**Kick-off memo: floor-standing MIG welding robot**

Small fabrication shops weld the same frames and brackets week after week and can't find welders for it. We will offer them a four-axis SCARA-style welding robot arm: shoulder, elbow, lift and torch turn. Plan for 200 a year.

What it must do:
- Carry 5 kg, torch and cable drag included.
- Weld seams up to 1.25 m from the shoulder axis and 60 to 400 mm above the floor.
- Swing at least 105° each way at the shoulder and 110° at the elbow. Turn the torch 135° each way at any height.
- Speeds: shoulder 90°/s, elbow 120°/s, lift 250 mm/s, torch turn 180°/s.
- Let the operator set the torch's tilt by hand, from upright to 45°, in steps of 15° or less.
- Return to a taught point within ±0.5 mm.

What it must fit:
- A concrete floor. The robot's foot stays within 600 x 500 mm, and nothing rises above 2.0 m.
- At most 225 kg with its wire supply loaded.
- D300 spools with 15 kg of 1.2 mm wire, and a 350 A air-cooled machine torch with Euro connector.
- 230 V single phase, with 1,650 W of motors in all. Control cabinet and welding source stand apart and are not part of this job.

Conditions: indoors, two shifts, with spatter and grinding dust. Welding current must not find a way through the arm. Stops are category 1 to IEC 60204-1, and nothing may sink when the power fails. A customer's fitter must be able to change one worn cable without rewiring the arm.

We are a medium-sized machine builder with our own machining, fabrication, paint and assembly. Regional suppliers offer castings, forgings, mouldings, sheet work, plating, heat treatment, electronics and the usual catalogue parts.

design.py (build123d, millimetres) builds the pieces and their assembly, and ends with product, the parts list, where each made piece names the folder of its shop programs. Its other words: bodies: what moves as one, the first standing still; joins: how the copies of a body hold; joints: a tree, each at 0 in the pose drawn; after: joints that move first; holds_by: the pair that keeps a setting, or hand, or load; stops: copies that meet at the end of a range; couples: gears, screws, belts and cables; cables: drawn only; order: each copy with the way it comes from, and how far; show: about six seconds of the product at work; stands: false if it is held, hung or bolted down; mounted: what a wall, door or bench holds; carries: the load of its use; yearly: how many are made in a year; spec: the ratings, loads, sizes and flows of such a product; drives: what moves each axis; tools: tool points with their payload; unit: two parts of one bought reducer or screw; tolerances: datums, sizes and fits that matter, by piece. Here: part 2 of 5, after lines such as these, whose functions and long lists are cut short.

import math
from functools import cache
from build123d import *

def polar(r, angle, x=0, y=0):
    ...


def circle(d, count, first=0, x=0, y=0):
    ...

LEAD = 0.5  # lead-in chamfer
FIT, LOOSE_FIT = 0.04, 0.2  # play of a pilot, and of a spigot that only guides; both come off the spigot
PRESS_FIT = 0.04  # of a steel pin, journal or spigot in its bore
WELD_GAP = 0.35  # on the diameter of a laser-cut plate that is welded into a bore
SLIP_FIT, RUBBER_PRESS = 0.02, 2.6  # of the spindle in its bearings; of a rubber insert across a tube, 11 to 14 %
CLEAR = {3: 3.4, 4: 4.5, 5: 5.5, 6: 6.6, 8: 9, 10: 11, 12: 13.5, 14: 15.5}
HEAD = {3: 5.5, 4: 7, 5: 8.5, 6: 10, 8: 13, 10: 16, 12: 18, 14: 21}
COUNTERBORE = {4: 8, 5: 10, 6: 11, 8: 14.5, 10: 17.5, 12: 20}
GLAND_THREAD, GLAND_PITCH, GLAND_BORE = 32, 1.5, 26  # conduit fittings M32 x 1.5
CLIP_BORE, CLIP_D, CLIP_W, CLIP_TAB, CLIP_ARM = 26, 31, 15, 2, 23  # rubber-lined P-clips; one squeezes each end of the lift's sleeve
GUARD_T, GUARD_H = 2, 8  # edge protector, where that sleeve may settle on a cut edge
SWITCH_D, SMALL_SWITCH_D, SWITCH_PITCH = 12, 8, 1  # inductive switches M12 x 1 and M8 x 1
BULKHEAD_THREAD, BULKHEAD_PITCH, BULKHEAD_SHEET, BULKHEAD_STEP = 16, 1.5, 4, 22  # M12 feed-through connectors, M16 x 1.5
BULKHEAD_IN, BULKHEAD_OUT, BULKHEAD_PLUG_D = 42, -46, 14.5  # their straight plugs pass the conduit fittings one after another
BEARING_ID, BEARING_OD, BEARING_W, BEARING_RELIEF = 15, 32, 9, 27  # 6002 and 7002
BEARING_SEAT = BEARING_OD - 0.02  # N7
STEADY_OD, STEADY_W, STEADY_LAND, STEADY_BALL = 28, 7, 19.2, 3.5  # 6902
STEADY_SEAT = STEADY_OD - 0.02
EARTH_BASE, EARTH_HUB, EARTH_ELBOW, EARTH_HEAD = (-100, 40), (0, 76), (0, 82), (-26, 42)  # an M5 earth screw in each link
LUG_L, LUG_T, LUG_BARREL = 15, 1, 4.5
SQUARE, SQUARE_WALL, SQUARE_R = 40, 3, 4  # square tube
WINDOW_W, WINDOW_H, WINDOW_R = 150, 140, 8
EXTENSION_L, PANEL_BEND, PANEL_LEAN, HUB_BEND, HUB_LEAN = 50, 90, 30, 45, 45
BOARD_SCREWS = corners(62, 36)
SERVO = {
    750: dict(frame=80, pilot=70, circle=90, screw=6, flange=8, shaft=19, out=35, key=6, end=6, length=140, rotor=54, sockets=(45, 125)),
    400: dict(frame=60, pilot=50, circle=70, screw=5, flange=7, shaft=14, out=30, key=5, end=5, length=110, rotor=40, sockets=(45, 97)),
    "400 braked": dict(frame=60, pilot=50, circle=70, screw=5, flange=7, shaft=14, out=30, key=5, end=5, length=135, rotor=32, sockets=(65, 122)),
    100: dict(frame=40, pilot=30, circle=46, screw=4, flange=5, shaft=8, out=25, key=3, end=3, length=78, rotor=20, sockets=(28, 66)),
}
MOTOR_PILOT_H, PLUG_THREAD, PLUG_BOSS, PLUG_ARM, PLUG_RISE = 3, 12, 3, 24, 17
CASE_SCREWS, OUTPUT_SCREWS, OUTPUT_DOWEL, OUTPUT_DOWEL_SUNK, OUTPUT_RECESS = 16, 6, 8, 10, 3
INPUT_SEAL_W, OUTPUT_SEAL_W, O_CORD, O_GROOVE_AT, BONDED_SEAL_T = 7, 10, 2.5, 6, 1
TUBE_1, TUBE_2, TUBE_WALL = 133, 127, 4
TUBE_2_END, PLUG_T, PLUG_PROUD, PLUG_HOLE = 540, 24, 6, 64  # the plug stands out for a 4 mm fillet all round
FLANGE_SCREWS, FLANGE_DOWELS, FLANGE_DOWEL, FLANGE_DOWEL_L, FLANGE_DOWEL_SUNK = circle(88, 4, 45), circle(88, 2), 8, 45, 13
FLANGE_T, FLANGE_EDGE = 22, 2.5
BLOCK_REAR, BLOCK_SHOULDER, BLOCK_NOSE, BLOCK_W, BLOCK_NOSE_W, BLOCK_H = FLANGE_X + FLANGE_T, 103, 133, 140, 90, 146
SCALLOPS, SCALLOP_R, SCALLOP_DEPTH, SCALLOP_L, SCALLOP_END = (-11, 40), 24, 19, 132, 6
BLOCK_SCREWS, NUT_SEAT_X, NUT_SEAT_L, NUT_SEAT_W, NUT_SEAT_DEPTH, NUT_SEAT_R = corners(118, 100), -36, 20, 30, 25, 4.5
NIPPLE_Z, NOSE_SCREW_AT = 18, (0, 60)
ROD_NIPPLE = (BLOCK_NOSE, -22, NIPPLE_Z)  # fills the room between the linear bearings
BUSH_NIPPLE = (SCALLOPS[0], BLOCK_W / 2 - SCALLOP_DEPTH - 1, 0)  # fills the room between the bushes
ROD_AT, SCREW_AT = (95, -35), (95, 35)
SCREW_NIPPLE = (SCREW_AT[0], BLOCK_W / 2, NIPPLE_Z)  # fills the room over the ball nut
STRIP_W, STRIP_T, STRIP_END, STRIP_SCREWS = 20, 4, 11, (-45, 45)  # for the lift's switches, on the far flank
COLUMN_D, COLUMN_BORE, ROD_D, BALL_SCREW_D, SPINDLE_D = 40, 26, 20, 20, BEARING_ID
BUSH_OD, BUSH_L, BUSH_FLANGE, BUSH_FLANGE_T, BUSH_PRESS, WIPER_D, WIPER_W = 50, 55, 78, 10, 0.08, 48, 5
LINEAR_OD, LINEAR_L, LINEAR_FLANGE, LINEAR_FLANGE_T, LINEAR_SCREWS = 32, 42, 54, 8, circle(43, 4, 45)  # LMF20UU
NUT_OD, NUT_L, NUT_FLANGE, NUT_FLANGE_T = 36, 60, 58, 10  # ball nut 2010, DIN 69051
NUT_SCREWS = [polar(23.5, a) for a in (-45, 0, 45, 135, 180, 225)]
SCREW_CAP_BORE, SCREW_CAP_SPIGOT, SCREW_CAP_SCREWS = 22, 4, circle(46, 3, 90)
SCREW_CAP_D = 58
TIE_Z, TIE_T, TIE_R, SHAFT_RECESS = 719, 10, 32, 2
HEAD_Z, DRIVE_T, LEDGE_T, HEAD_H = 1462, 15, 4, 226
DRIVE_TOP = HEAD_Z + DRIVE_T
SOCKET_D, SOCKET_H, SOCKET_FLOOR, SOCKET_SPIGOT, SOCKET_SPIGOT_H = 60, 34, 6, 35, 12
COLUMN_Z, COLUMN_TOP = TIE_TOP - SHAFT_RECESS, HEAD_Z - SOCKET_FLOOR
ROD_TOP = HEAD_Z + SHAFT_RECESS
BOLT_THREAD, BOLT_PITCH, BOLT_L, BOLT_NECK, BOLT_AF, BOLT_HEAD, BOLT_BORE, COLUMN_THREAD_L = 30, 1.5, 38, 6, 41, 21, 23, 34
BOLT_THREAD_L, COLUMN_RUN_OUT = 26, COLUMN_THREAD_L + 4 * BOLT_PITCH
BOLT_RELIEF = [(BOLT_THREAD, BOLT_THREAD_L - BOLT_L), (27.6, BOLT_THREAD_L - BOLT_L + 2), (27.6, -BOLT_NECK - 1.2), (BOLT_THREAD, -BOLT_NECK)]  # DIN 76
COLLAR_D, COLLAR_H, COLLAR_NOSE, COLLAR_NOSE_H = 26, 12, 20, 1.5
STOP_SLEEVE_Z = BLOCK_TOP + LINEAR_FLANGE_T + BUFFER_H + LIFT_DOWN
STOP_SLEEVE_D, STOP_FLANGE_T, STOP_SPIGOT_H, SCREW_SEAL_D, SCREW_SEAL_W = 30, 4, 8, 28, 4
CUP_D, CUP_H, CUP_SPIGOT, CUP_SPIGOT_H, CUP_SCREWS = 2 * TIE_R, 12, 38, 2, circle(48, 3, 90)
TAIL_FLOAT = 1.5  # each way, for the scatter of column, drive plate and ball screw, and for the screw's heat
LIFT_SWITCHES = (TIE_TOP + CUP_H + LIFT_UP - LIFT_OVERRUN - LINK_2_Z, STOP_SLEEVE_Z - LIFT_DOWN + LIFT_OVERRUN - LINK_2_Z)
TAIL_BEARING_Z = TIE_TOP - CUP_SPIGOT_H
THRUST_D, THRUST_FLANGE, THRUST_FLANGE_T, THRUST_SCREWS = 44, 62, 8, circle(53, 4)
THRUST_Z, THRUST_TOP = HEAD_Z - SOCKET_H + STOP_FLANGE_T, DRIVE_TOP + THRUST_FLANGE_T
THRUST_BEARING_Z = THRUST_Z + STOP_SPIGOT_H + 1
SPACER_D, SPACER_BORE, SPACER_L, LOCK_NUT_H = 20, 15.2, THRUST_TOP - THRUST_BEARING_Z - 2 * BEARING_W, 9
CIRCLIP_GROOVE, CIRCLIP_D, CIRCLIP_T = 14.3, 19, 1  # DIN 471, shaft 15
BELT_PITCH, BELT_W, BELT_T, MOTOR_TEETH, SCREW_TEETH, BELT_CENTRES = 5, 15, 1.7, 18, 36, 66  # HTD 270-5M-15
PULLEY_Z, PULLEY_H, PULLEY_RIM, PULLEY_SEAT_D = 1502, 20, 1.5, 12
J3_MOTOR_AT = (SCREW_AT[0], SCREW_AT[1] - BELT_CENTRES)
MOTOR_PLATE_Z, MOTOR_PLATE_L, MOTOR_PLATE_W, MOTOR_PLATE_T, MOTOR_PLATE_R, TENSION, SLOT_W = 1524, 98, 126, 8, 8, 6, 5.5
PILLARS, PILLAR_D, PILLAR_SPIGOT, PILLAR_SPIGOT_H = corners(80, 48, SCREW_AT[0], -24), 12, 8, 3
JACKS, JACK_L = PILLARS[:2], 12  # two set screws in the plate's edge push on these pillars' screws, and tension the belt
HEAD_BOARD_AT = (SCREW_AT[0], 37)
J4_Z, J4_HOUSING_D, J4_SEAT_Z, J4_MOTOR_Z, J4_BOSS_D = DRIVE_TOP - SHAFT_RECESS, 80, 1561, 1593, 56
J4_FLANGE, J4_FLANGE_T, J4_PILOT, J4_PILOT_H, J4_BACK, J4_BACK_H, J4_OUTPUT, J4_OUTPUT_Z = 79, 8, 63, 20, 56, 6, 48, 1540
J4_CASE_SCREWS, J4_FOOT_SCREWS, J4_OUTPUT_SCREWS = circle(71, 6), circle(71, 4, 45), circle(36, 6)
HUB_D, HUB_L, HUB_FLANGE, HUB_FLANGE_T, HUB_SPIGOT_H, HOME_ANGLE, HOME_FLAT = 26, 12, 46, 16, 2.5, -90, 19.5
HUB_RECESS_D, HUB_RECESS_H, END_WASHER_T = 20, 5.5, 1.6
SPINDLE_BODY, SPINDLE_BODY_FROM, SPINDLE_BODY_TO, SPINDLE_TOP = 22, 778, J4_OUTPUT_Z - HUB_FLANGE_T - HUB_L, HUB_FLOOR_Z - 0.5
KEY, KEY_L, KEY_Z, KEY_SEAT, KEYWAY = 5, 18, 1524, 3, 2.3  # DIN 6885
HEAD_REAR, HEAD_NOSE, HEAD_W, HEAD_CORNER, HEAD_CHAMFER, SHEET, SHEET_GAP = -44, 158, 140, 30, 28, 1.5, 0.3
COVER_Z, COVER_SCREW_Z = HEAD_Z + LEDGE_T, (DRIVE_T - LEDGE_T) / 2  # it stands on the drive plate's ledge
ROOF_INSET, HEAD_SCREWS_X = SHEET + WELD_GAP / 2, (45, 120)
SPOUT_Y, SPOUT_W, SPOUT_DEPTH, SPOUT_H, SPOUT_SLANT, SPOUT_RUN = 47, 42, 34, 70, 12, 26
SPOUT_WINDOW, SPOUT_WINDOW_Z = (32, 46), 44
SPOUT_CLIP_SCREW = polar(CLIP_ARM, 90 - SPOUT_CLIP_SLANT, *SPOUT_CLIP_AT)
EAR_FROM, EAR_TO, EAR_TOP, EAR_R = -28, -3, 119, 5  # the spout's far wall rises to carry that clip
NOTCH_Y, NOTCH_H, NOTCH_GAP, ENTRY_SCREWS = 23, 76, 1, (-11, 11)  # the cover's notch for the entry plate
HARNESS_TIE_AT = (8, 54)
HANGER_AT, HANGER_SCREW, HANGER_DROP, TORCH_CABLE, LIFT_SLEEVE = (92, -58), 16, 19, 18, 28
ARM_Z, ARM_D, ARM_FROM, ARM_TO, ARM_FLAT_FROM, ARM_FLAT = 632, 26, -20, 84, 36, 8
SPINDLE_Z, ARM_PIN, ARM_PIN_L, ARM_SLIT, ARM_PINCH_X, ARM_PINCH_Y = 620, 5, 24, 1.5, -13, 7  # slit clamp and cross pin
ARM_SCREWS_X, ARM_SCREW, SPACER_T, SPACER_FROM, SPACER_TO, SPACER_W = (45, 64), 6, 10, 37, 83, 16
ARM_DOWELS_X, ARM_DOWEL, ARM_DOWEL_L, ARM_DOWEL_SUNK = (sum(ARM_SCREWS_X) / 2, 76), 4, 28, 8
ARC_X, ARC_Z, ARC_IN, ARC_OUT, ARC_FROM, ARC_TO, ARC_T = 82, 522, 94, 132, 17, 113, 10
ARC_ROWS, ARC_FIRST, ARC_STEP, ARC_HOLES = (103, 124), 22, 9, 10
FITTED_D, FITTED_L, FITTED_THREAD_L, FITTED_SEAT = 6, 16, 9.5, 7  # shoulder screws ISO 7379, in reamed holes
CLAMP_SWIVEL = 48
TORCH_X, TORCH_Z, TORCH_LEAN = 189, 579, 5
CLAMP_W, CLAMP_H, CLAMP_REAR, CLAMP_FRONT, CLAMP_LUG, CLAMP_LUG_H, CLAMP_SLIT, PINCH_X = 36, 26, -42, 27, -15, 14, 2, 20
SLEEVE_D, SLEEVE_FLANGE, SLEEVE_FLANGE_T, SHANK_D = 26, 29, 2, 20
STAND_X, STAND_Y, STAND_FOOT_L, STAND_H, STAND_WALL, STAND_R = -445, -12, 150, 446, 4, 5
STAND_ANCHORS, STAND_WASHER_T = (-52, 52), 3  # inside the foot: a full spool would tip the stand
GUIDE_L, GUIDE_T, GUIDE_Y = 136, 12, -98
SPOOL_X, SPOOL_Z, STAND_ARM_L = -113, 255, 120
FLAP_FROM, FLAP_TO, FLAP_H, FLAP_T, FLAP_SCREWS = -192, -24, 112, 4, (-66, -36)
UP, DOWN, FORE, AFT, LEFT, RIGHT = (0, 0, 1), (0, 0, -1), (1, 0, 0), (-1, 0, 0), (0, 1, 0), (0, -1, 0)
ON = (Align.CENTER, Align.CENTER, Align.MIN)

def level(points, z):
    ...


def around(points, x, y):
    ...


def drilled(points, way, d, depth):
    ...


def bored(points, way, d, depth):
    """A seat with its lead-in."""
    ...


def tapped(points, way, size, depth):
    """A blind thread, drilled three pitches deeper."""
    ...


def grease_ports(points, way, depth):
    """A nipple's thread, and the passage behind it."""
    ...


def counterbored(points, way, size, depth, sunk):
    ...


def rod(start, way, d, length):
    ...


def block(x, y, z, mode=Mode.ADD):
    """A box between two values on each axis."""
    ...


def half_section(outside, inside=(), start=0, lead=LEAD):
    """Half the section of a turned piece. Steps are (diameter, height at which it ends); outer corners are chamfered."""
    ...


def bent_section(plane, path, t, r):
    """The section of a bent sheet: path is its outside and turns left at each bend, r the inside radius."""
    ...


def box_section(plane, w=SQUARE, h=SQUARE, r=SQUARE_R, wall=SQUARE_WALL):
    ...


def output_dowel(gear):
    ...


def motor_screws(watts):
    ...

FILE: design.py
def make_tube_plug():
    with BuildPart() as part:
        with BuildSketch():
            Circle((TUBE_2 - WELD_GAP) / 2 - TUBE_WALL)
            Circle(PLUG_HOLE / 2, mode=Mode.SUBTRACT)
        extrude(amount=PLUG_T)
        drilled(level(FLANGE_SCREWS, 0), UP, 10, PLUG_T)
        bored(level(FLANGE_DOWELS, PLUG_T), DOWN, FLANGE_DOWEL, FLANGE_DOWEL_SUNK)
    return part.part


def make_end_flange():
    """The block lies on its top."""
    with BuildPart() as part:
        Box(BLOCK_W, BLOCK_H, FLANGE_T, align=ON)
        chamfer(part.edges().filter_by(Axis.Y).group_by(Axis.Z)[0], FLANGE_EDGE)
        counterbored(level(FLANGE_SCREWS, FLANGE_T), DOWN, 10, FLANGE_T, 11)
        counterbored(level(BLOCK_SCREWS, 0), UP, 8, FLANGE_T, 8.5)
        bored(level(FLANGE_DOWELS, FLANGE_T), DOWN, FLANGE_DOWEL, FLANGE_T)
    return part.part


# ======== Slide block
SCALLOP_Y = BLOCK_W / 2 + SCALLOP_R - SCALLOP_DEPTH
STRIP_THREADS = [(SCREW_AT[0], BLOCK_W / 2, z) for z in STRIP_SCREWS]


def make_slide_block():
    """z = 0 is the height of link 2's centre line."""
    top = BLOCK_H / 2
    with BuildPart() as part:
        with BuildSketch(Plane.XY.offset(-top)):
            side = [(BLOCK_NOSE, BLOCK_NOSE_W / 2), (BLOCK_SHOULDER, BLOCK_W / 2), (BLOCK_REAR, BLOCK_W / 2)]
            Polygon(*side, *[(x, -y) for x, y in side[::-1]])
        extrude(amount=BLOCK_H)
        with BuildPart(mode=Mode.SUBTRACT) as scallops:
            with Locations(*[(x, side * SCALLOP_Y) for x in SCALLOPS for side in (-1, 1)]):
                Cylinder(SCALLOP_R, SCALLOP_L)
            fillet(scallops.edges().filter_by(GeomType.CIRCLE), SCALLOP_END)
        for y, z in BLOCK_SCREWS:  # flat seats for the nuts
            face = math.copysign(BLOCK_W / 2, y)
            with BuildSketch(Plane.XZ.offset(-face)):
                with Locations((NUT_SEAT_X + NUT_SEAT_L / 2, z)):
                    RectangleRounded(NUT_SEAT_L, NUT_SEAT_W, NUT_SEAT_R)
            extrude(amount=NUT_SEAT_DEPTH, both=True, mode=Mode.SUBTRACT)
        for at, d in (((0, 0), BUSH_OD), (ROD_AT, LINEAR_OD), (SCREW_AT, NUT_OD)):
            bored(level([at], top), DOWN, d, BLOCK_H)
            bored(level([at], -top), UP, d, BLOCK_H)
        for z, way in ((top, DOWN), (-top, UP)):
            tapped(level(around(LINEAR_SCREWS, *ROD_AT), z), way, 5, 12)
        tapped(level(around(SCREW_CAP_SCREWS, *SCREW_AT), top), DOWN, 5, 12)
        tapped(level(around(NUT_SCREWS, *SCREW_AT), -top), UP, 6, 14)
        drilled([(BLOCK_REAR, y, z) for y, z in BLOCK_SCREWS], FORE, CLEAR[8], NUT_SEAT_X - BLOCK_REAR)
        bored([(BLOCK_REAR, y, z) for y, z in FLANGE_DOWELS], FORE, FLANGE_DOWEL, FLANGE_DOWEL_L - FLANGE_DOWEL_SUNK - FLANGE_T + 1)
        grease_ports([ROD_NIPPLE], AFT, BLOCK_NOSE - ROD_AT[0])
        tapped([(BLOCK_NOSE, *NOSE_SCREW_AT)], AFT, 4, 9)
        grease_ports([SCREW_NIPPLE], RIGHT, BLOCK_W / 2 - SCREW_AT[1])
        tapped(STRIP_THREADS, RIGHT, 5, 10)
        drilled([BUSH_NIPPLE], LEFT, COUNTERBORE[6], SCALLOP_DEPTH)
        grease_ports([BUSH_NIPPLE], RIGHT, BUSH_NIPPLE[1])
    return part.part


def make_switch_strip():
    """Its y is the height over link 2's centre line."""
    with BuildPart() as part:
        with BuildSketch():
            with Locations((0, sum(LIFT_SWITCHES) / 2)):
                RectangleRounded(STRIP_W, LIFT_SWITCHES[1] - LIFT_SWITCHES[0] + 2 * STRIP_END, 4)
            with Locations(*[(0, y) for y in STRIP_SCREWS]):
                Circle(CLEAR[5] / 2, mode=Mode.SUBTRACT)
            with Locations((0, NIPPLE_Z)):
                Circle(COUNTERBORE[6] / 2, mode=Mode.SUBTRACT)
        extrude(amount=STRIP_T)
        drilled([(0, y, 0) for y in LIFT_SWITCHES], UP, SMALL_SWITCH_D, STRIP_T)
    return part.part


def make_column_bush():
    """Pressing closes its bore by 0.05; z = 0 is the underside of its flange."""
    with BuildPart() as part:
        revolve(half_section([(BUSH_OD + BUSH_PRESS, 0), (BUSH_FLANGE, BUSH_FLANGE_T)],
                             [(COLUMN_D + 0.06, BUSH_FLANGE_T - WIPER_W), (WIPER_D, BUSH_FLANGE_T)], start=-BUSH_L), Axis.Z)
    return part.part


def make_screw_cap():
    with BuildPart() as part:
        revolve(half_section([(NUT_OD - 0.1, 0), (SCREW_CAP_D, LINEAR_FLANGE_T)], [(SCREW_CAP_BORE, LINEAR_FLANGE_T)], start=-SCREW_CAP_SPIGOT), Axis.Z)
        counterbored(level(SCREW_CAP_SCREWS, LINEAR_FLANGE_T), DOWN, 5, LINEAR_FLANGE_T, 5)
    return part.part


# ======== Slide
def make_column():
    length = COLUMN_TOP - COLUMN_Z
    core = BOLT_THREAD - BOLT_PITCH
    inside = [(BOLT_THREAD, COLUMN_THREAD_L), (core, COLUMN_RUN_OUT - 1), (STEADY_SEAT, COLUMN_RUN_OUT + STEADY_W),
              (COLUMN_BORE, length - COLUMN_RUN_OUT), (core, length - COLUMN_THREAD_L), (BOLT_THREAD, length)]
    with BuildPart() as part:
        revolve(half_section([(COLUMN_D - FIT, length)], inside), Axis.Z)
        with Locations((0, 0, COLUMN_RUN_OUT - 1)):  # leads the steady bearing in
            Cone(core / 2, STEADY_SEAT / 2, 1, align=ON, mode=Mode.SUBTRACT)
    return part.part


def make_guide_rod():
    length = ROD_TOP - COLUMN_Z
    with BuildPart() as part:
        revolve(half_section([(ROD_D - FIT, length)]), Axis.Z)
        tapped([(0, 0, 0)], UP, 10, 22)
        tapped([(0, 0, length)], DOWN, 10, 22)
    return part.part


def make_column_bolt():
    """Clamps a plate to the column's end; the lower one houses the spindle's bearing. z = 0 is under its head."""
    outside = [(BOLT_THREAD - FIT, 0), (2 * BOLT_AF, BOLT_HEAD)]
    inside = [(BOLT_BORE, BOLT_HEAD - BEARING_W - 1), (BEARING_RELIEF, BOLT_HEAD - BEARING_W), (BEARING_SEAT, BOLT_HEAD)]
    with BuildPart() as part:
        revolve(half_section(outside, inside, start=-BOLT_L), Axis.Z)
        with BuildSketch(Plane.XZ):
            Polygon(*[(d / 2, z) for d, z in BOLT_RELIEF])
        revolve(axis=Axis.Z, mode=Mode.SUBTRACT)
        with BuildSketch():
            RegularPolygon(BOLT_AF / 2, 6, major_radius=False)
        extrude(amount=BOLT_L, both=True, mode=Mode.INTERSECT)
    return part.part


def make_column_socket():
    top = SOCKET_H + SOCKET_SPIGOT_H
    with BuildPart() as part:
        revolve(half_section([(SOCKET_D, SOCKET_H), (SOCKET_SPIGOT - FIT, top)], [(COLUMN_D, SOCKET_H - SOCKET_FLOOR), (BOLT_THREAD, top)]), Axis.Z)
    return part.part


def make_tie_plate():
    with BuildPart() as part:
        with BuildSketch():
            with BuildLine():
                Polyline((0, 0), ROD_AT, SCREW_AT, close=True)
            make_face()
            offset(amount=TIE_R)
        extrude(amount=TIE_T)
        bored([(0, 0, TIE_T)], DOWN, COLUMN_D, SHAFT_RECESS)
        bored([(0, 0, 0)], UP, BOLT_THREAD, TIE_T)
        bored(level([ROD_AT], TIE_T), DOWN, ROD_D, SHAFT_RECESS)
        drilled(level([ROD_AT], 0), UP, CLEAR[10], TIE_T)
        bored(level([SCREW_AT], TIE_T), DOWN, CUP_SPIGOT, CUP_SPIGOT_H + TAIL_FLOAT)
        drilled(level([SCREW_AT], 0), UP, BEARING_RELIEF, TIE_T)
        drilled(level(around(CUP_SCREWS, *SCREW_AT), 0), UP, CLEAR[5], TIE_T)
    return part.part


def make_tail_cup():
    """The ball screw's tail bearing floats in it, H7, between its shoulder and the tie plate; z = 0 lies on the plate."""
    seat = BEARING_W + TAIL_FLOAT - CUP_SPIGOT_H
    with BuildPart() as part:
        revolve(half_section([(CUP_SPIGOT - FIT, 0), (CUP_D, CUP_H)], [(BEARING_OD, seat), (BEARING_RELIEF, seat + 1), (SCREW_CAP_BORE, CUP_H)], start=-CUP_SPIGOT_H), Axis.Z)
        drilled(level(CUP_SCREWS, 0), UP, 5, CUP_H)
    return part.part


def make_thrust_housing():
    """Holds the ball screw's two angular-contact bearings back to back."""
    height = THRUST_TOP - THRUST_Z
    inside = [(BEARING_SEAT, THRUST_BEARING_Z + BEARING_W - THRUST_Z), (BEARING_RELIEF, height - BEARING_W), (BEARING_SEAT, height)]
    with BuildPart() as part:
        revolve(half_section([(THRUST_D - FIT, height - THRUST_FLANGE_T), (THRUST_FLANGE, height)], inside), Axis.Z)
        drilled(level(THRUST_SCREWS, height), DOWN, CLEAR[5], THRUST_FLANGE_T)
    return part.part


def make_stop_sleeve():
    """Closes the thrust housing with a lip seal, and ends the stroke on the buffer; z = 0 lies under the housing."""
    outside = [(STOP_SLEEVE_D, -STOP_FLANGE_T), (THRUST_D - FIT, 0), (BEARING_SEAT + PRESS_FIT, STOP_SPIGOT_H)]
    inside = [(SCREW_CAP_BORE, STOP_SPIGOT_H - SCREW_SEAL_W), (SCREW_SEAL_D, STOP_SPIGOT_H)]
    with BuildPart() as part:
        revolve(half_section(outside, inside, start=STOP_SLEEVE_Z - THRUST_Z), Axis.Z)
    return part.part


def make_bearing_spacer(stock=0):
    """Between the inner rings; its length sets their preload. The stock on each face is ground off to suit one housing, within 0.005:
    to the measured distance of its shoulders, plus what its press fits close the bearings along their axis."""
    end = SPACER_L + stock
    with BuildPart() as part:
        revolve(half_section([(SPACER_D, end)], [(SPACER_BORE, end)], start=-stock, lead=0.3 + stock), Axis.Z)
    return part.part


def head_plan(inset):
    """The head's outline from above, so far inside its cover."""
    with BuildSketch() as plan:
        with Locations(((HEAD_REAR + HEAD_NOSE) / 2, 0)):
            Rectangle(HEAD_NOSE - HEAD_REAR - 2 * inset, HEAD_W - 2 * inset)
        fillet(plan.vertices().group_by(Axis.X)[-1], HEAD_CORNER - inset)
    return plan.sketch


DRIVE_EDGE = HEAD_W / 2 - SHEET - SHEET_GAP
DRIVE_THREADS = around(THRUST_SCREWS, *SCREW_AT) + around([HANGER_AT, HARNESS_TIE_AT], -HANGER_SCREW, 0) + [EARTH_HEAD]
ENTRY_THREADS = [(HEAD_REAR + SHEET + SHEET_GAP, SPOUT_Y + y, LEDGE_T + COVER_SCREW_Z) for y in ENTRY_SCREWS]
COVER_THREADS = [([(x, side * DRIVE_EDGE, LEDGE_T + COVER_SCREW_Z) for x in HEAD_SCREWS_X], way) for side, way in ((-1, LEFT), (1, RIGHT))]


def make_drive_plate():
    with BuildPart() as part:
        extrude(head_plan(SHEET + SHEET_GAP), DRIVE_T)
        chamfer(part.edges().filter_by(Axis.Z).group_by(Axis.X)[0], 2)
        extrude(head_plan(0), LEDGE_T)
        bored([(0, 0, DRIVE_T)], DOWN, J4_HOUSING_D, SHAFT_RECESS)
        bored([(0, 0, 0)], UP, SOCKET_SPIGOT, DRIVE_T)
        counterbored(level(J4_FOOT_SCREWS, 0), UP, 4, DRIVE_T, 4.5)
        bored(level([ROD_AT], 0), UP, ROD_D, SHAFT_RECESS)
        drilled(level([ROD_AT], 0), UP, CLEAR[10], DRIVE_T)
        bored(level([SCREW_AT], DRIVE_T), DOWN, THRUST_D, DRIVE_T)
        drilled(level(DRIVE_THREADS + PILLARS, 0), UP, 5, DRIVE_T)
        bored(level(PILLARS, DRIVE_T), DOWN, PILLAR_SPIGOT, PILLAR_SPIGOT_H + 0.5)
        for points, way in COVER_THREADS:
            tapped(points, way, 4, 9)
        tapped(ENTRY_THREADS, FORE, 4, 9)
    return part.part


def make_motor_pillar():
    height = MOTOR_PLATE_Z - DRIVE_TOP
    with BuildPart() as part:
        revolve(half_section([(PILLAR_SPIGOT - FIT, 0), (PILLAR_D, height)], [(CLEAR[5], height)], start=-PILLAR_SPIGOT_H, lead=0.3), Axis.Z)
    return part.part


JACK_THREADS = [(x, -MOTOR_PLATE_W / 2, MOTOR_PLATE_T / 2) for x, _ in JACKS]


def make_motor_plate():
    """Slides on its pillars to tension the belt."""
    with BuildPart() as part:
        with BuildSketch():
            with Locations((SCREW_AT[0], 0)):
                RectangleRounded(MOTOR_PLATE_L, MOTOR_PLATE_W, MOTOR_PLATE_R)
            with Locations(*PILLARS):
                SlotCenterToCenter(TENSION, SLOT_W, rotation=90, mode=Mode.SUBTRACT)
        extrude(amount=MOTOR_PLATE_T)
        bored(level([J3_MOTOR_AT], MOTOR_PLATE_T), DOWN, SERVO[400]["pilot"], MOTOR_PLATE_T)
        drilled(level(around(motor_screws(400), *J3_MOTOR_AT), 0), UP, SERVO[400]["screw"], MOTOR_PLATE_T)
        drilled(level(around(BOARD_SCREWS, *HEAD_BOARD_AT), 0), UP, 3, MOTOR_PLATE_T)
        drilled(JACK_THREADS, LEFT, 4, JACK_L)
    return part.part


# ======== J4
HOME_Z, HOME_SEAT_R, HOME_SEAT_D = J4_OUTPUT_Z - 10, J4_HOUSING_D / 2 - 1.5, 18  # the switch stays 6 mm under the reducer's steel


def make_j4_housing():
    height = J4_SEAT_Z - J4_Z
    with BuildPart() as part:
        revolve(half_section([(J4_HOUSING_D - FIT, height)], [(J4_PILOT, height)]), Axis.Z)
        tapped(level(J4_CASE_SCREWS, height), DOWN, 4, 11)
        tapped(level(J4_FOOT_SCREWS, 0), UP, 4, 11)
        drilled([(0, 0, HOME_Z - J4_Z)], (*polar(1, HOME_ANGLE), 0), SMALL_SWITCH_D, J4_HOUSING_D)
        drilled([(*polar(HOME_SEAT_R, HOME_ANGLE), HOME_Z - J4_Z)], (*polar(1, HOME_ANGLE), 0), HOME_SEAT_D, J4_HOUSING_D)  # seat for the lock nut
    return part.part


def make_j4_adapter():
    """z = 0 is the motor's face."""
    height = J4_MOTOR_Z - J4_SEAT_Z - J4_FLANGE_T
    inside = [(SERVO[100]["pilot"], height - J4_BACK_H - 1), (J4_BACK, height)]
    with BuildPart() as part:
        revolve(half_section([(J4_BOSS_D + 6, height - J4_FLANGE_T), (J4_FLANGE, height)], inside), Axis.Z)
        drilled(level(J4_CASE_SCREWS, height), DOWN, CLEAR[4], J4_FLANGE_T)
        tapped(level(motor_screws(100), 0), UP, SERVO[100]["screw"], 10)
    return part.part


def make_drive_hub():
    """z = 0 lies on the reducer's output."""
    with BuildPart() as part:
        revolve(half_section([(HUB_D, -HUB_FLANGE_T), (HUB_FLANGE, 0), (HUB_D - FIT, HUB_SPIGOT_H)],
                             [(SPINDLE_D, HUB_SPIGOT_H - HUB_RECESS_H), (HUB_RECESS_D, HUB_SPIGOT_H)], start=-HUB_FLANGE_T - HUB_L), Axis.Z)
        block((0, SPINDLE_D / 2 + KEYWAY), (-KEY / 2, KEY / 2), (-HUB_FLANGE_T - HUB_L, HUB_SPIGOT_H), Mode.SUBTRACT)
        drilled(level(J4_OUTPUT_SCREWS, 0), DOWN, CLEAR[4], HUB_FLANGE_T)
        block((-HUB_FLANGE, HUB_FLANGE), (HOME_FLAT, HUB_FLANGE), (-HUB_FLANGE_T, 0), Mode.SUBTRACT)  # opens the home switch beyond 150 deg
    return part.part

def make_spindle():
    """Hangs on the reducer's bearing: its shoulder and end screw hold it in the hub."""
    steps = [(SPINDLE_D - SLIP_FIT, SPINDLE_BODY_FROM), (SPINDLE_BODY, SPINDLE_BODY_TO), (SPINDLE_D + PRESS_FIT / 2, SPINDLE_TOP)]
    with BuildPart() as part:
        revolve(half_section([(d, z - SPINDLE_Z) for d, z in steps]), Axis.Z)
        with BuildSketch(Plane.YZ.offset(SPINDLE_D / 2 - KEY_SEAT)):
            with Locations((0, KEY_Z - SPINDLE_Z)):
                SlotOverall(KEY_L, KEY, rotation=90)
        extrude(amount=KEY, mode=Mode.SUBTRACT)
        tapped([(0, 0, SPINDLE_TOP - SPINDLE_Z)], DOWN, 6, 16)
        drilled([(0, SPINDLE_D, ARM_Z - SPINDLE_Z)], RIGHT, ARM_PIN, 2 * SPINDLE_D)
    return part.part


COLLAR_SCREW_Z = (COLLAR_H + COLLAR_NOSE_H) / 2


def make_spindle_collar():
    with BuildPart() as part:
        revolve(half_section([(COLLAR_NOSE, COLLAR_NOSE_H), (COLLAR_D, COLLAR_H)], [(SPINDLE_D, COLLAR_H)]), Axis.Z)
        drilled([(0, 0, COLLAR_SCREW_Z)], FORE, 5, COLLAR_D)
    return part.part


# ======== Head cover
WRAP_PATH = [(HEAD_REAR, -HEAD_W / 2), (HEAD_NOSE, -HEAD_W / 2), (HEAD_NOSE, HEAD_W / 2), (HEAD_REAR, HEAD_W / 2)]
ROOF_PATH = [(HEAD_NOSE, HEAD_H), (HEAD_REAR + HEAD_CHAMFER, HEAD_H), (HEAD_REAR, HEAD_H - HEAD_CHAMFER), (HEAD_REAR, 0)]
SPOUT_PATH = [(0, SPOUT_W / 2), (-SPOUT_DEPTH, SPOUT_W / 2), (-SPOUT_DEPTH, -SPOUT_W / 2), (0, -SPOUT_W / 2)]


def make_head_wrap():
    with BuildPart() as part:
        extrude(bent_section(Plane.XY, WRAP_PATH, SHEET, HEAD_CORNER - SHEET), HEAD_H)
        split(bisect_by=Plane((HEAD_REAR, 0, HEAD_H - HEAD_CHAMFER), z_dir=(1, 0, -1)))
        drilled([(x, -HEAD_W, COVER_SCREW_Z) for x in HEAD_SCREWS_X], LEFT, CLEAR[4], 2 * HEAD_W)
    return part.part


def make_head_roof():
    with BuildPart() as part:
        extrude(bent_section(Plane.XZ, ROOF_PATH, SHEET, SHEET), HEAD_W / 2 - ROOF_INSET, both=True)
        with BuildSketch(Plane.XY.offset(HEAD_H)):  # its nose lies inside the wrap
            Rectangle(2 * HEAD_NOSE, 2 * HEAD_W, align=(Align.MIN, Align.CENTER))
            add(head_plan(ROOF_INSET), mode=Mode.SUBTRACT)
        extrude(amount=-SHEET, mode=Mode.SUBTRACT)
        block((HEAD_REAR, HEAD_REAR + SHEET), (NOTCH_Y, HEAD_W / 2), (0, NOTCH_H), Mode.SUBTRACT)
    return part.part


def make_entry_plate():
    """About its window. It stays on the drive plate with the harness when the cover is lifted off."""
    with BuildPart() as part:
        with BuildSketch():
            with Locations((SPOUT_Y - DRIVE_EDGE, -SPOUT_WINDOW_Z)):
                Rectangle(DRIVE_EDGE - NOTCH_Y - NOTCH_GAP, NOTCH_H - NOTCH_GAP, align=(Align.MIN, Align.MIN))
            RectangleRounded(*SPOUT_WINDOW, WINDOW_R, mode=Mode.SUBTRACT)
            with Locations(*[(x, COVER_SCREW_Z - SPOUT_WINDOW_Z) for x in ENTRY_SCREWS]):
                Circle(CLEAR[4] / 2, mode=Mode.SUBTRACT)
        extrude(amount=SHEET)
    return part.part


def make_cable_spout():
    with BuildPart() as part:
        extrude(bent_section(Plane.XY, SPOUT_PATH, SHEET, SHEET), SPOUT_H)
        with BuildSketch(Plane.XZ):
            Polygon((-SPOUT_DEPTH, 0), (0, 0), (-SPOUT_RUN, SPOUT_SLANT), (-SPOUT_DEPTH, SPOUT_SLANT))
        extrude(amount=SPOUT_W, both=True, mode=Mode.SUBTRACT)
        with BuildSketch(Plane.XZ.offset(-SPOUT_W / 2)) as ear:
            Polygon((EAR_FROM, SPOUT_H), (EAR_TO, SPOUT_H), (EAR_TO, EAR_TOP), (EAR_FROM, EAR_TOP))
            fillet(ear.vertices().group_by(Axis.Y)[-1], EAR_R)
            with Locations(SPOUT_CLIP_SCREW):
                Circle(CLEAR[5] / 2, mode=Mode.SUBTRACT)
        extrude(amount=SHEET)
    return part.part


# ======== Torch bracket
def make_torch_arm():
    with BuildPart() as part:
        with BuildSketch(Plane.YZ.offset(ARM_FROM)):
            Circle(ARM_D / 2)
        extrude(amount=ARM_TO - ARM_FROM)
        chamfer(part.edges().filter_by(GeomType.CIRCLE), LEAD)
        block((ARM_FLAT_FROM, ARM_TO), (-ARM_D, -ARM_FLAT), (-ARM_D, ARM_D), Mode.SUBTRACT)
        drilled([(0, 0, ARM_D)], DOWN, SPINDLE_D, 2 * ARM_D)
        block((ARM_FROM, 0), (-ARM_SLIT / 2, ARM_SLIT / 2), (-ARM_D, ARM_D), Mode.SUBTRACT)
        pinch = [(ARM_PINCH_X, ARM_D / 2, 0)]
        drilled(pinch, RIGHT, 6, ARM_D)
        counterbored(pinch, RIGHT, 6, ARM_D / 2, ARM_D / 2 - ARM_PINCH_Y)
        drilled([(0, ARM_D, 0)], RIGHT, ARM_PIN, 2 * ARM_D)
        drilled([(x, -ARM_D, 0) for x in ARM_SCREWS_X], LEFT, ARM_SCREW, 2 * ARM_D)
        bored([(x, -ARM_FLAT, 0) for x in ARM_DOWELS_X], LEFT, ARM_DOWEL, ARM_DOWEL_SUNK)
    return part.part


def make_arc_spacer():
    with BuildPart() as part:
        with BuildSketch():
            with Locations(((SPACER_FROM + SPACER_TO) / 2, 0)):
                RectangleRounded(SPACER_TO - SPACER_FROM, SPACER_W, 3)
        extrude(amount=SPACER_T)
        drilled([(x, 0, 0) for x in ARM_SCREWS_X], UP, CLEAR[ARM_SCREW], SPACER_T)
        drilled([(x, 0, 0) for x in ARM_DOWELS_X], UP, CLEAR[ARM_DOWEL], SPACER_T)
    return part.part


def arc_hole(row, k):
    return polar(ARC_ROWS[row], ARC_FIRST + k * ARC_STEP)


ARC_PATTERN = [arc_hole(row, k) for k in range(ARC_HOLES) for row in (0, 1)]
ARC_FIXINGS, ARC_DOWELS = ([(x - ARC_X, ARM_Z - ARC_Z) for x in places] for places in (ARM_SCREWS_X, ARM_DOWELS_X))


def make_arc_plate():
    """About the arc's centre."""
    with BuildPart() as part:
        with BuildSketch() as plate:
            Circle(ARC_OUT)
            Circle(ARC_IN, mode=Mode.SUBTRACT)
            Polygon((0, 0), polar(3 * ARC_OUT, ARC_FROM), polar(3 * ARC_OUT, ARC_TO), mode=Mode.INTERSECT)
            fillet(plate.vertices(), 4)
        extrude(amount=ARC_T)
        drilled(level(ARC_PATTERN, 0), UP, FITTED_D, ARC_T)
        drilled(level(ARC_DOWELS, 0), UP, ARM_DOWEL, ARC_T)
        drilled(level(ARC_FIXINGS, 0), UP, CLEAR[ARM_SCREW], ARC_T)
    return part.part


TORCH_PLACE = Pos(TORCH_X, 0, TORCH_Z) * Rot(0, TORCH_LEAN, 0)
CLAMP_SCREWS = [(ARC_X + x, ARC_Z + z) for x, z in (arc_hole(0, 1), arc_hole(0, 2))]
CLAMP_PIVOT, CLAMP_INDEX = ((TORCH_PLACE.inverse() * Pos(x, -CLAMP_W / 2, z)).position for x, z in CLAMP_SCREWS)
CLAMP_THREADS = [CLAMP_PIVOT, CLAMP_INDEX, CLAMP_PIVOT + (CLAMP_INDEX - CLAMP_PIVOT).rotate(Axis.Y, -CLAMP_SWIVEL)]


def make_torch_clamp():
    """About the torch's axis, z = 0 on top."""
    with BuildPart() as part:
        with BuildSketch(Plane.XZ):
            Polygon((CLAMP_REAR, -CLAMP_H), (CLAMP_FRONT, -CLAMP_H), (CLAMP_FRONT, 0), (CLAMP_LUG, 0), (CLAMP_LUG, CLAMP_LUG_H), (CLAMP_REAR, CLAMP_LUG_H))
        extrude(amount=CLAMP_W / 2, both=True)
        bored([(0, 0, 0)], DOWN, SLEEVE_D, CLAMP_H)
        block((0, CLAMP_FRONT), (-CLAMP_SLIT / 2, CLAMP_SLIT / 2), (-CLAMP_H, 0), Mode.SUBTRACT)
        pinch = [(PINCH_X, CLAMP_W / 2, -CLAMP_H / 2)]  # its head is on the side away from the arc
        drilled(pinch, RIGHT, 5, CLAMP_W)
        counterbored(pinch, RIGHT, 5, CLAMP_W / 2, 5)
        tapped(CLAMP_THREADS, LEFT, 5, FITTED_SEAT + FITTED_THREAD_L + 1)
        drilled(CLAMP_THREADS, LEFT, FITTED_D, FITTED_SEAT)
    return part.part


def make_torch_sleeve():
    """Insulates the torch from the arm."""
    with BuildPart() as part:
        revolve(half_section([(SLEEVE_D - FIT, 0), (SLEEVE_FLANGE, SLEEVE_FLANGE_T)], [(SHANK_D, SLEEVE_FLANGE_T)], start=-CLAMP_H), Axis.Z)
        block((0, SLEEVE_FLANGE), (-CLAMP_SLIT / 2, CLAMP_SLIT / 2), (-CLAMP_H, SLEEVE_FLANGE_T), Mode.SUBTRACT)
    return part.part


# ======== Spool stand
COUPLER_Z, COUPLER_SCREWS = 385, (-22, 22)


def make_stand_foot():
    with BuildPart() as part:
        extrude(box_section(Plane.XZ, r=STAND_R, wall=STAND_WALL), STAND_FOOT_L / 2, both=True)
        drilled([(0, y, 0) for y in STAND_ANCHORS], UP, COUNTERBORE[8], SQUARE)  # lets an anchor's head through
        drilled([(0, y, SQUARE) for y in STAND_ANCHORS], DOWN, CLEAR[8], 2 * SQUARE)
        drilled([(0, 0, SQUARE)], DOWN, CLEAR[8], SQUARE)  # vents the post
        drilled([(0, y, 0) for y in FLAP_SCREWS], AFT, 4, SQUARE)
    return part.part


def make_stand_post():
    with BuildPart() as part:
        extrude(box_section(Plane.XY, r=STAND_R, wall=STAND_WALL), STAND_H - SQUARE)
        drilled([(0, 0, COUPLER_Z - SQUARE + z) for z in COUPLER_SCREWS], AFT, 4, SQUARE)
    return part.part


def make_stand_arm():
    """Carries the spool's axle behind the cover."""
    with BuildPart() as part:
        extrude(box_section(Plane.YZ.offset(-SQUARE / 2), r=STAND_R, wall=STAND_WALL), -STAND_ARM_L)
        drilled([(SPOOL_X, 0, 0)], RIGHT, CLEAR[10], SQUARE)
        drilled([(SPOOL_X, 0, 0)], LEFT, 18, SQUARE)  # lets the screw's head through
    return part.part


def make_guide_arm():
    with BuildPart() as part:
        with BuildSketch():
            with Locations((0, (SQUARE - GUIDE_L) / 2)):
                RectangleRounded(SQUARE, GUIDE_L, STAND_R)
        extrude(amount=GUIDE_T)
        drilled([(0, GUIDE_Y, 0)], UP, 12, GUIDE_T)
    return part.part


def make_stand_flap():
    with BuildPart() as part:
        with BuildSketch():
            with Locations(((FLAP_FROM + FLAP_TO) / 2, FLAP_H / 2)):
                RectangleRounded(FLAP_TO - FLAP_FROM, FLAP_H, 2)
            with Locations(*[(y, SQUARE / 2) for y in FLAP_SCREWS]):
                Circle(CLEAR[4] / 2, mode=Mode.SUBTRACT)
        extrude(amount=FLAP_T)
    return part.part


# ======== Standard parts
HEX_KEY = {3: 2.5, 4: 3, 5: 4, 6: 5, 8: 6, 10: 8, 12: 10, 14: 12}
BUTTON = {4: (7.6, 2.2), 5: (9.5, 2.75), 6: (10.5, 3.3), 8: (14, 4.4)}
HEXAGON = {8: (13, 5.3), 10: (16, 6.4)}


def hexagon(af, z, height, mode=Mode.ADD):
    with BuildSketch(Plane.XY.offset(z)) as section:
        RegularPolygon(af / 2, 6, major_radius=False)
    extrude(section.sketch, height, mode=mode)


@cache
def make_screw(standard, d, length):
    with BuildPart() as part:
        revolve(half_section([(d, 0)], start=-length, lead=0.4), Axis.Z)
        if standard == "ISO4762":
            Cylinder(HEAD[d] / 2, d, align=ON)
            chamfer(part.edges().sort_by(Axis.Z)[-1], d / 12)
            hexagon(HEX_KEY[d], d, -0.55 * d, Mode.SUBTRACT)
        elif standard == "ISO7380":
            across, height = BUTTON[d]
            Cylinder(across / 2, height, align=ON)
            fillet(part.edges().sort_by(Axis.Z)[-1], 0.85 * height)
            hexagon(0.6 * d, height, -0.6 * height, Mode.SUBTRACT)
        elif standard == "ISO4017":
            hexagon(HEXAGON[d][0], 0, HEXAGON[d][1])
        else:
            hexagon(d / 2, 0, -d / 2, Mode.SUBTRACT)
    return part.part


def make_shoulder_screw():
    with BuildPart() as part:
        revolve(half_section([(5, -FITTED_L), (FITTED_D - SLIP_FIT, 0), (10, 4.5)], start=-FITTED_L - FITTED_THREAD_L, lead=0.3), Axis.Z)
        hexagon(3, 4.5, -2.5, Mode.SUBTRACT)
    return part.part


@cache
def make_ring(bore, outside, height, lead=0):
    """Washers, spacers and bearing rings."""
    with BuildPart() as part:
        revolve(half_section([(outside, height)], [(bore, height)], lead=lead), Axis.Z)
    return part.part


@cache
def make_nut(d, af, height):
    with BuildPart() as part:
        hexagon(af, 0, height)
        drilled([(0, 0, 0)], UP, d, height)
    return part.part


def make_nylon_nut():
    """ISO 7040 M5."""
    with BuildPart() as part:
        hexagon(8, 0, 4.7)
        rod((0, 0, 0), UP, 7.5, 6.2)
        drilled([(0, 0, 0)], UP, 5, 6.2)
    return part.part


@cache
def make_dowel(d, length):
    with BuildPart() as part:
        revolve(half_section([(d, length)], lead=d / 10), Axis.Z)
    return part.part


@cache
def make_key(width, length):
    with BuildPart() as part:
        with BuildSketch(Plane.YZ):
            SlotOverall(length, width, rotation=90)
        extrude(amount=width)
    return part.part


@cache
def make_lip_seal(shaft, outside, width):
    """The lip is drawn 0.1 into its shaft."""
    with BuildPart() as part:
        with BuildSketch(Plane.XZ):
            r, rim = shaft / 2, outside / 2
            Polygon((r + 1, 0), (rim, 0), (rim, width), (rim - 1.2, width), (rim - 1.2, 1.5), (r + 2.2, 1.5), (r + 1.4, width - 1), (r + 0.4, width - 1), (r - 0.1, width - 2))
        revolve(axis=Axis.Z)
    return part.part


def o_ring_bore(gear):
    return gear["pilot"] - 4


@cache
def make_o_ring(bore):
    with BuildPart() as part:
        Torus((bore + O_CORD) / 2, O_CORD / 2)
    return part.part


def make_bearing_inner(land=20.4, width=BEARING_W):
    return make_ring(BEARING_ID, land, width, 0.3)


def make_bearing_outer(land=20.4, width=BEARING_W, outside=BEARING_OD):
    """With its balls and seals; land is the inner ring's outside."""
    rim = outside + BEARING_ID - land
    with BuildPart() as part:
        revolve(half_section([(outside, width)], [(rim, 0.3), (land + 0.1, width - 0.3), (rim, width)], lead=0.3), Axis.Z)
    return part.part


def ball_row(ring, ball, mode):
    """The steady bearing's balls, which alone hold its inner ring along the spindle; they are drawn as one ring."""
    with BuildPart() as part:
        add(ring)
        with Locations((0, 0, STEADY_W / 2)):
            Torus((BEARING_ID + STEADY_OD) / 4, ball / 2, mode=mode)
    return part.part


def make_steady_inner():
    return ball_row(make_bearing_inner(STEADY_LAND, STEADY_W), STEADY_BALL + 0.1, Mode.SUBTRACT)


def make_steady_outer():
    return ball_row(make_bearing_outer(STEADY_LAND, STEADY_W, STEADY_OD), STEADY_BALL, Mode.ADD)


# ======== Bought units
@cache
def make_servo(watts):
    """Case, stator and encoder; z = 0 is its flange's face."""
    m = SERVO[watts]
    half, stator_end = m["frame"] / 2, 26 - m["length"]
    with BuildPart() as part:
        with BuildSketch():
            RectangleRounded(m["frame"], m["frame"], 3)
        extrude(amount=stator_end)
        drilled(level(motor_screws(watts), -m["flange"]), DOWN, HEAD[m["screw"]] + 1.5, m["length"])
        for x, y in motor_screws(watts):  # the corners are cut away behind the flange
            block(sorted((x * 0.93, 2 * x)), sorted((y * 0.93, 2 * y)), (stator_end, -m["flange"]), Mode.SUBTRACT)
        drilled(level(motor_screws(watts), 0), DOWN, CLEAR[m["screw"]], m["flange"])
        rod((0, 0, 0), UP, m["pilot"] - FIT, MOTOR_PILOT_H)
        rod((0, 0, stator_end), DOWN, 0.86 * m["frame"], 26)  # encoder cap
        for z in m["sockets"]:
            block((0, half + PLUG_BOSS), (-8, 8), (-z - 8, -z + 8))
            rod((half, 0, -z), FORE, PLUG_THREAD, PLUG_BOSS + 7)
        drilled([(0, 0, MOTOR_PILOT_H)], DOWN, m["shaft"] + 0.06, m["length"] - 6)
        drilled([(0, 0, -14)], DOWN, m["rotor"] + 1, -stator_end - 22)
    return part.part


@cache
def make_servo_shaft(watts):
    """Rotor and shaft, with its key and tapped end."""
    m = SERVO[watts]
    with BuildPart() as part:
        revolve(half_section([(m["shaft"], 34.1 - m["length"]), (m["rotor"], -14.1), (m["shaft"], m["out"])], start=10 - m["length"]), Axis.Z)
        block((0, m["shaft"] / 2 + 0.4 * m["key"]), (-m["key"] / 2, m["key"] / 2), (10, m["out"] - 2))
        drilled([(0, 0, m["out"])], DOWN, m["end"], 2.5 * m["end"] + 3)
    return part.part


def make_motor_plug():
    """Angled, keyed, with a coupling nut."""
    with BuildPart() as part:
        revolve(half_section([(15.5, 10), (14, PLUG_RISE + 7)]), Axis.Z)
        rod((0, 0, PLUG_RISE), FORE, 12, PLUG_ARM)
        drilled([(0, 0, 0)], UP, PLUG_THREAD, 8)
    return part.part


def shaft_bore(watts):
    m = SERVO[watts]
    drilled([(0, 0, 0)], UP, m["shaft"] + FIT, m["out"])
    block((0, m["shaft"] / 2 + 0.4 * m["key"] + 0.2), (-m["key"] / 2 - 0.01, m["key"] / 2 + 0.01), (0, m["out"]), Mode.SUBTRACT)


def make_input_gear(gear, watts):
    with BuildPart() as part:
        revolve(half_section([(gear["sleeve"], gear["sleeve_end"]), (gear["pinion"], gear["pinion_end"])], [(CLEAR[SERVO[watts]["end"]], gear["pinion_end"])], start=5), Axis.Z)
        shaft_bore(watts)
    return part.part


def make_reducer_case(gear):
    """Pin ring and main bearings; z = 0 is the flange's face toward the motor."""
    front, groove = gear["flange_t"] + gear["front"], -O_GROOVE_AT
    outside = [(gear["pilot"] - FIT, groove - 1.7), (o_ring_bore(gear), groove + 1.7), (gear["pilot"] - FIT, 0), (gear["flange"], gear["flange_t"]), (gear["pilot"] - FIT, front)]
    inside = [(gear["carrier"] + 0.06, 0), (gear["carrier"] + 12.06, gear["flange_t"]), (gear["carrier"] + 0.06, front)]
    with BuildPart() as part:
        revolve(half_section(outside, inside, start=-gear["back"], lead=0.3), Axis.Z)
        drilled(level(circle(gear["circle"], CASE_SCREWS), 0), UP, CLEAR[gear["screw"]], gear["flange_t"])
    return part.part


def make_reducer_carrier(gear, motor_gap):
    """Cranks, discs and output flange; motor_gap is the way from the motor's face to the case's flange."""
    outside = [(gear["carrier"] - FIT, 0.05), (gear["carrier"] + 12, gear["flange_t"] - 0.05), (gear["carrier"] - FIT, gear["face"])]
    with BuildPart() as part:
        revolve(half_section(outside, start=1 - gear["back"]), Axis.Z)
        drilled([(0, 0, -motor_gap)], UP, gear["sleeve"] + 2, gear["sleeve_end"] + 2)
        drilled([(0, 0, -motor_gap)], UP, gear["pinion"] + 1, gear["pinion_end"] + 9)
        drilled(level(circle(gear["output"], OUTPUT_SCREWS), gear["face"]), DOWN, gear["output_screw"], 24)
        bored(level(output_dowel(gear), gear["face"]), DOWN, OUTPUT_DOWEL, OUTPUT_DOWEL_SUNK)
    return part.part


J4_SEAT = J4_SEAT_Z - J4_OUTPUT_Z


def make_circular_spline():
    """With the outer ring of the crossed roller bearing; z = 0 is the output's face."""
    top = J4_SEAT + J4_FLANGE_T + J4_BACK_H
    with BuildPart() as part:
        revolve(half_section([(J4_PILOT - FIT, J4_SEAT), (J4_FLANGE, J4_SEAT + J4_FLANGE_T), (J4_BACK - FIT, top)],
                             [(J4_OUTPUT + 0.06, 4), (J4_OUTPUT + 6.06, 11), (J4_OUTPUT + 0.06, 15), (45, top)], start=J4_SEAT - J4_PILOT_H, lead=0.3), Axis.Z)
        drilled(level(J4_CASE_SCREWS, J4_SEAT), UP, CLEAR[4], J4_FLANGE_T)
    return part.part


def make_flexspline():
    with BuildPart() as part:
        revolve(half_section([(J4_OUTPUT, 4.05), (J4_OUTPUT + 6, 10.95), (J4_OUTPUT, 14), (44.6, 31)], [(HUB_D, HUB_SPIGOT_H + 0.5), (0, 14), (43, 31)], lead=0.3), Axis.Z)
        drilled(level(J4_OUTPUT_SCREWS, 0), UP, 4, 10)
    return part.part


WAVE_END = 33


def make_wave_generator():
    with BuildPart() as part:
        revolve(half_section([(18, 24), (42.4, WAVE_END)], [(CLEAR[3], WAVE_END)], start=5), Axis.Z)
        shaft_bore(100)
    return part.part


def make_ball_screw():
    """Bought with its ends machined; z = 0 is the height of the tie plate's underside. Its ball track is left off."""
    steps = [(BEARING_ID, TAIL_BEARING_Z - CIRCLIP_T - 0.1), (CIRCLIP_GROOVE, TAIL_BEARING_Z), (BEARING_ID, TAIL_BEARING_Z + BEARING_W),
             (BALL_SCREW_D, THRUST_BEARING_Z), (BEARING_ID, PULLEY_Z), (PULLEY_SEAT_D, PULLEY_Z + PULLEY_H)]
    with BuildPart() as part:
        revolve(half_section([(d, z - TIE_Z) for d, z in steps], start=TAIL_BEARING_Z - 4 - TIE_Z, lead=0), Axis.Z)
        chamfer([part.edges().sort_by(Axis.Z)[end] for end in (0, -1)], LEAD)
        with BuildSketch(Plane.YZ.offset(PULLEY_SEAT_D / 2)):
            with Locations((0, PULLEY_Z + PULLEY_H / 2 - TIE_Z)):
                SlotOverall(14, 4, rotation=90)
        extrude(amount=-2.5, mode=Mode.SUBTRACT)
    return part.part


def make_ball_nut():
    with BuildPart() as part:
        revolve(half_section([(NUT_FLANGE, 0), (NUT_OD - FIT, NUT_L - NUT_FLANGE_T)], [(BALL_SCREW_D + 0.1, NUT_L - NUT_FLANGE_T)], start=-NUT_FLANGE_T), Axis.Z)
        block((-NUT_FLANGE, NUT_FLANGE), (-22, 22), (-NUT_L, NUT_L), Mode.INTERSECT)
        drilled(level(NUT_SCREWS, 0), DOWN, CLEAR[6], NUT_FLANGE_T)
    return part.part


def make_linear_bearing():
    with BuildPart() as part:
        revolve(half_section([(LINEAR_OD - 0.02, 0), (LINEAR_FLANGE, LINEAR_FLANGE_T)], [(ROD_D, LINEAR_FLANGE_T)], start=LINEAR_FLANGE_T - LINEAR_L), Axis.Z)
        drilled(level(LINEAR_SCREWS, 0), UP, CLEAR[5], LINEAR_FLANGE_T)
        drilled(level(LINEAR_SCREWS, LINEAR_FLANGE_T), DOWN, 9.5, 5)
    return part.part


def make_circlip():
    with BuildPart() as part:
        with BuildSketch():
            Circle(CIRCLIP_D / 2)
            Circle(CIRCLIP_GROOVE / 2, mode=Mode.SUBTRACT)
            Rectangle(CIRCLIP_D, 2, align=(Align.MIN, Align.CENTER), mode=Mode.SUBTRACT)
        extrude(amount=CIRCLIP_T)
    return part.part


def make_lock_nut():
    with BuildPart() as part:
        revolve(half_section([(21, 1), (25, LOCK_NUT_H)], [(BEARING_ID, LOCK_NUT_H)], lead=0.3), Axis.Z)
        with PolarLocations(12.5, 4):
            Box(4, 4, 2 * LOCK_NUT_H, mode=Mode.SUBTRACT)
    return part.part


def pulley_d(teeth):
    return teeth * BELT_PITCH / math.pi - 1.14


def make_pulley(teeth, bore, key):
    """With one flange: the screw's is under the belt and the motor's over it, so that belt and motor both go on from above."""
    tip = pulley_d(teeth)
    with BuildPart() as part:
        with BuildSketch(Plane.XY.offset(PULLEY_RIM)):
            Circle(tip / 2)
            with PolarLocations(tip / 2 - 0.5, teeth, 180 / teeth):
                Circle(1.55, mode=Mode.SUBTRACT)
        extrude(amount=PULLEY_H - PULLEY_RIM)
        rod((0, 0, 0), UP, round(tip + 4.5), PULLEY_RIM)
        drilled([(0, 0, 0)], UP, bore + FIT, PULLEY_H)
        block((0, bore / 2 + 0.4 * key + 0.2), (-key / 2 - 0.01, key / 2 + 0.01), (0, PULLEY_H), Mode.SUBTRACT)
        drilled([(0, 0, PULLEY_H / 2)], AFT, 4, tip)
    return part.part


def make_belt():
    """About the ball screw; its teeth are left off."""
    big, small = pulley_d(SCREW_TEETH) / 2, pulley_d(MOTOR_TEETH) / 2
    lean = math.degrees(math.asin((big - small) / BELT_CENTRES))
    with BuildPart() as part:
        for grow, mode in ((BELT_T, Mode.ADD), (0, Mode.SUBTRACT)):
            a, b = (polar(big + grow, angle) for angle in (-lean, 180 + lean))
            c, d = (polar(small + grow, angle, 0, -BELT_CENTRES) for angle in (180 + lean, -lean))
            with BuildSketch():
                with BuildLine():
                    ThreePointArc(a, (0, big + grow), b)
                    Line(b, c)
                    ThreePointArc(c, (0, -BELT_CENTRES - small - grow), d)
                    Line(d, a)
                make_face()
            extrude(amount=BELT_W, mode=mode)
    return part.part


@cache
def make_switch(d, length):
    """z = 0 is its sensing face."""
    with BuildPart() as part:
        revolve(half_section([(d, 0)], start=-length), Axis.Z)
    return part.part


def make_standoff(d, af, height, stud):
    with BuildPart() as part:
        hexagon(af, 0, height)
        rod((0, 0, 0), DOWN, d, stud)
        drilled([(0, 0, height)], DOWN, d, 2 * d)
    return part.part


def make_bulkhead_connector():
    """z = 0 lies on its bracket. Its two plugs are drawn in one with it."""
    nut, body, tail = BULKHEAD_PLUG_D, BULKHEAD_PLUG_D - 1.5, 10
    steps = [(tail, BULKHEAD_OUT + 8), (body, -20), (nut, -8), (BULKHEAD_THREAD, 4), (nut, 16), (body, BULKHEAD_IN - 8), (tail, BULKHEAD_IN)]
    with BuildPart() as part:
        revolve(half_section(steps, start=BULKHEAD_OUT), Axis.Z)
        hexagon(18, 0, 4)
    return part.part


def make_earth_lug():
    with BuildPart() as part:
        Cylinder(5, LUG_T, align=ON)
        block((0, LUG_L), (-1.5, 1.5), (0, LUG_T))
        rod((LUG_L, 0, LUG_BARREL / 2 + 0.2), AFT, LUG_BARREL, 8)
        drilled([(0, 0, 0)], UP, 5.3, LUG_T)
    return part.part


def make_square_washer():
    """DIN 436; it spreads an anchor's pull to the tube's side walls."""
    with BuildPart() as part:
        Box(26, 26, STAND_WASHER_T, align=ON)
        drilled([(0, 0, 0)], UP, CLEAR[8], STAND_WASHER_T)
    return part.part


def make_grease_nipple():
    """DIN 3405 flush type."""
    with BuildPart() as part:
        hexagon(7, 0, 3)
        rod((0, 0, 0), DOWN, 6, 6)
        with Locations((0, 0, 1)):
            Cone(1, 2.5, 2, align=ON, mode=Mode.SUBTRACT)
    return part.part


FITTING_H, FITTING_THREAD_L, FITTING_NECK, FITTING_BEND_R, SWIVEL_H = 33, 10, 8, 35, 52


def fitting_thread():
    revolve(half_section([(GLAND_THREAD, 0), (38, FITTING_NECK)], start=-FITTING_THREAD_L), Axis.Z)
    hexagon(38, 0, FITTING_NECK - 1)
    drilled([(0, 0, -FITTING_THREAD_L)], UP, GLAND_BORE, FITTING_THREAD_L + FITTING_NECK)


def fitting_collar():
    """The conduit clicks into it."""
    with BuildPart(mode=Mode.PRIVATE) as part:
        revolve(half_section([(42, FITTING_H)], [(35, FITTING_H)], start=FITTING_NECK), Axis.Z)
        with Locations((0, 0, 12)):
            with PolarLocations(22, 8):
                Cylinder(2, FITTING_H, align=ON, mode=Mode.SUBTRACT)
    return part.part


def make_conduit_fitting():
    with BuildPart() as part:
        fitting_thread()
        add(fitting_collar())
    return part.part


def past_bend(angle):
    """What a fitting's bend, toward its +x, does to the places beyond it."""
    return Pos(FITTING_BEND_R, 0, FITTING_NECK) * Rot(0, angle, 0) * Pos(-FITTING_BEND_R, 0, -FITTING_NECK)


def make_angled_fitting(angle):
    with BuildPart() as part:
        fitting_thread()
        with BuildSketch(Plane.XY.offset(FITTING_NECK)):
            Circle(18.5)
            Circle(GLAND_BORE / 2, mode=Mode.SUBTRACT)
        revolve(axis=Axis((FITTING_BEND_R, 0, FITTING_NECK), LEFT), revolution_arc=angle)
        add(past_bend(angle) * fitting_collar())
    return part.part


def make_fitting_extension():
    inside = [(GLAND_BORE, EXTENSION_L - FITTING_THREAD_L - 2), (GLAND_THREAD, EXTENSION_L)]
    with BuildPart() as part:
        hexagon(38, 0, 7)
        drilled([(0, 0, 0)], UP, GLAND_BORE, 7)
        revolve(half_section([(GLAND_THREAD, 0), (36, EXTENSION_L)], inside, start=-FITTING_THREAD_L), Axis.Z)
    return part.part


def make_sleeve_clip():
    """Closed round the sleeve, which runs along z; the tab lies on its wall toward +y."""
    with BuildPart() as part:
        with BuildSketch(Plane.XZ.offset(-CLIP_D / 2)):
            Rectangle(CLIP_ARM, CLIP_W, align=(Align.MIN, Align.CENTER))
            with Locations((CLIP_ARM, 0)):
                Circle(CLIP_W / 2)
                Circle(CLEAR[5] / 2, mode=Mode.SUBTRACT)
        extrude(amount=CLIP_TAB)
        Cylinder(CLIP_D / 2 - 0.1, CLIP_W)
        Cylinder(CLIP_BORE / 2, CLIP_W, mode=Mode.SUBTRACT)
    return part.part


def make_edge_guard(wall, length):
    """z = 0 lies on the edge; its lips are drawn 0.1 into the wall that they grip."""
    with BuildPart() as part:
        block((-wall / 2 - 1.5, wall / 2 + 1.5), (-length / 2, length / 2), (GUARD_T - GUARD_H, GUARD_T))
        fillet(part.edges().filter_by(Axis.Y).group_by(Axis.Z)[-1], GUARD_T)
        block((0.1 - wall / 2, wall / 2 - 0.1), (-length, length), (-GUARD_H, 0), Mode.SUBTRACT)
    return part.part


def make_cable_grip():
    """Squeezed between the taped bundle and a fitting's bore, it takes the loop's pull and twist."""
    return make_ring(22, GLAND_BORE + 0.6, FITTING_THREAD_L + 6, LEAD)
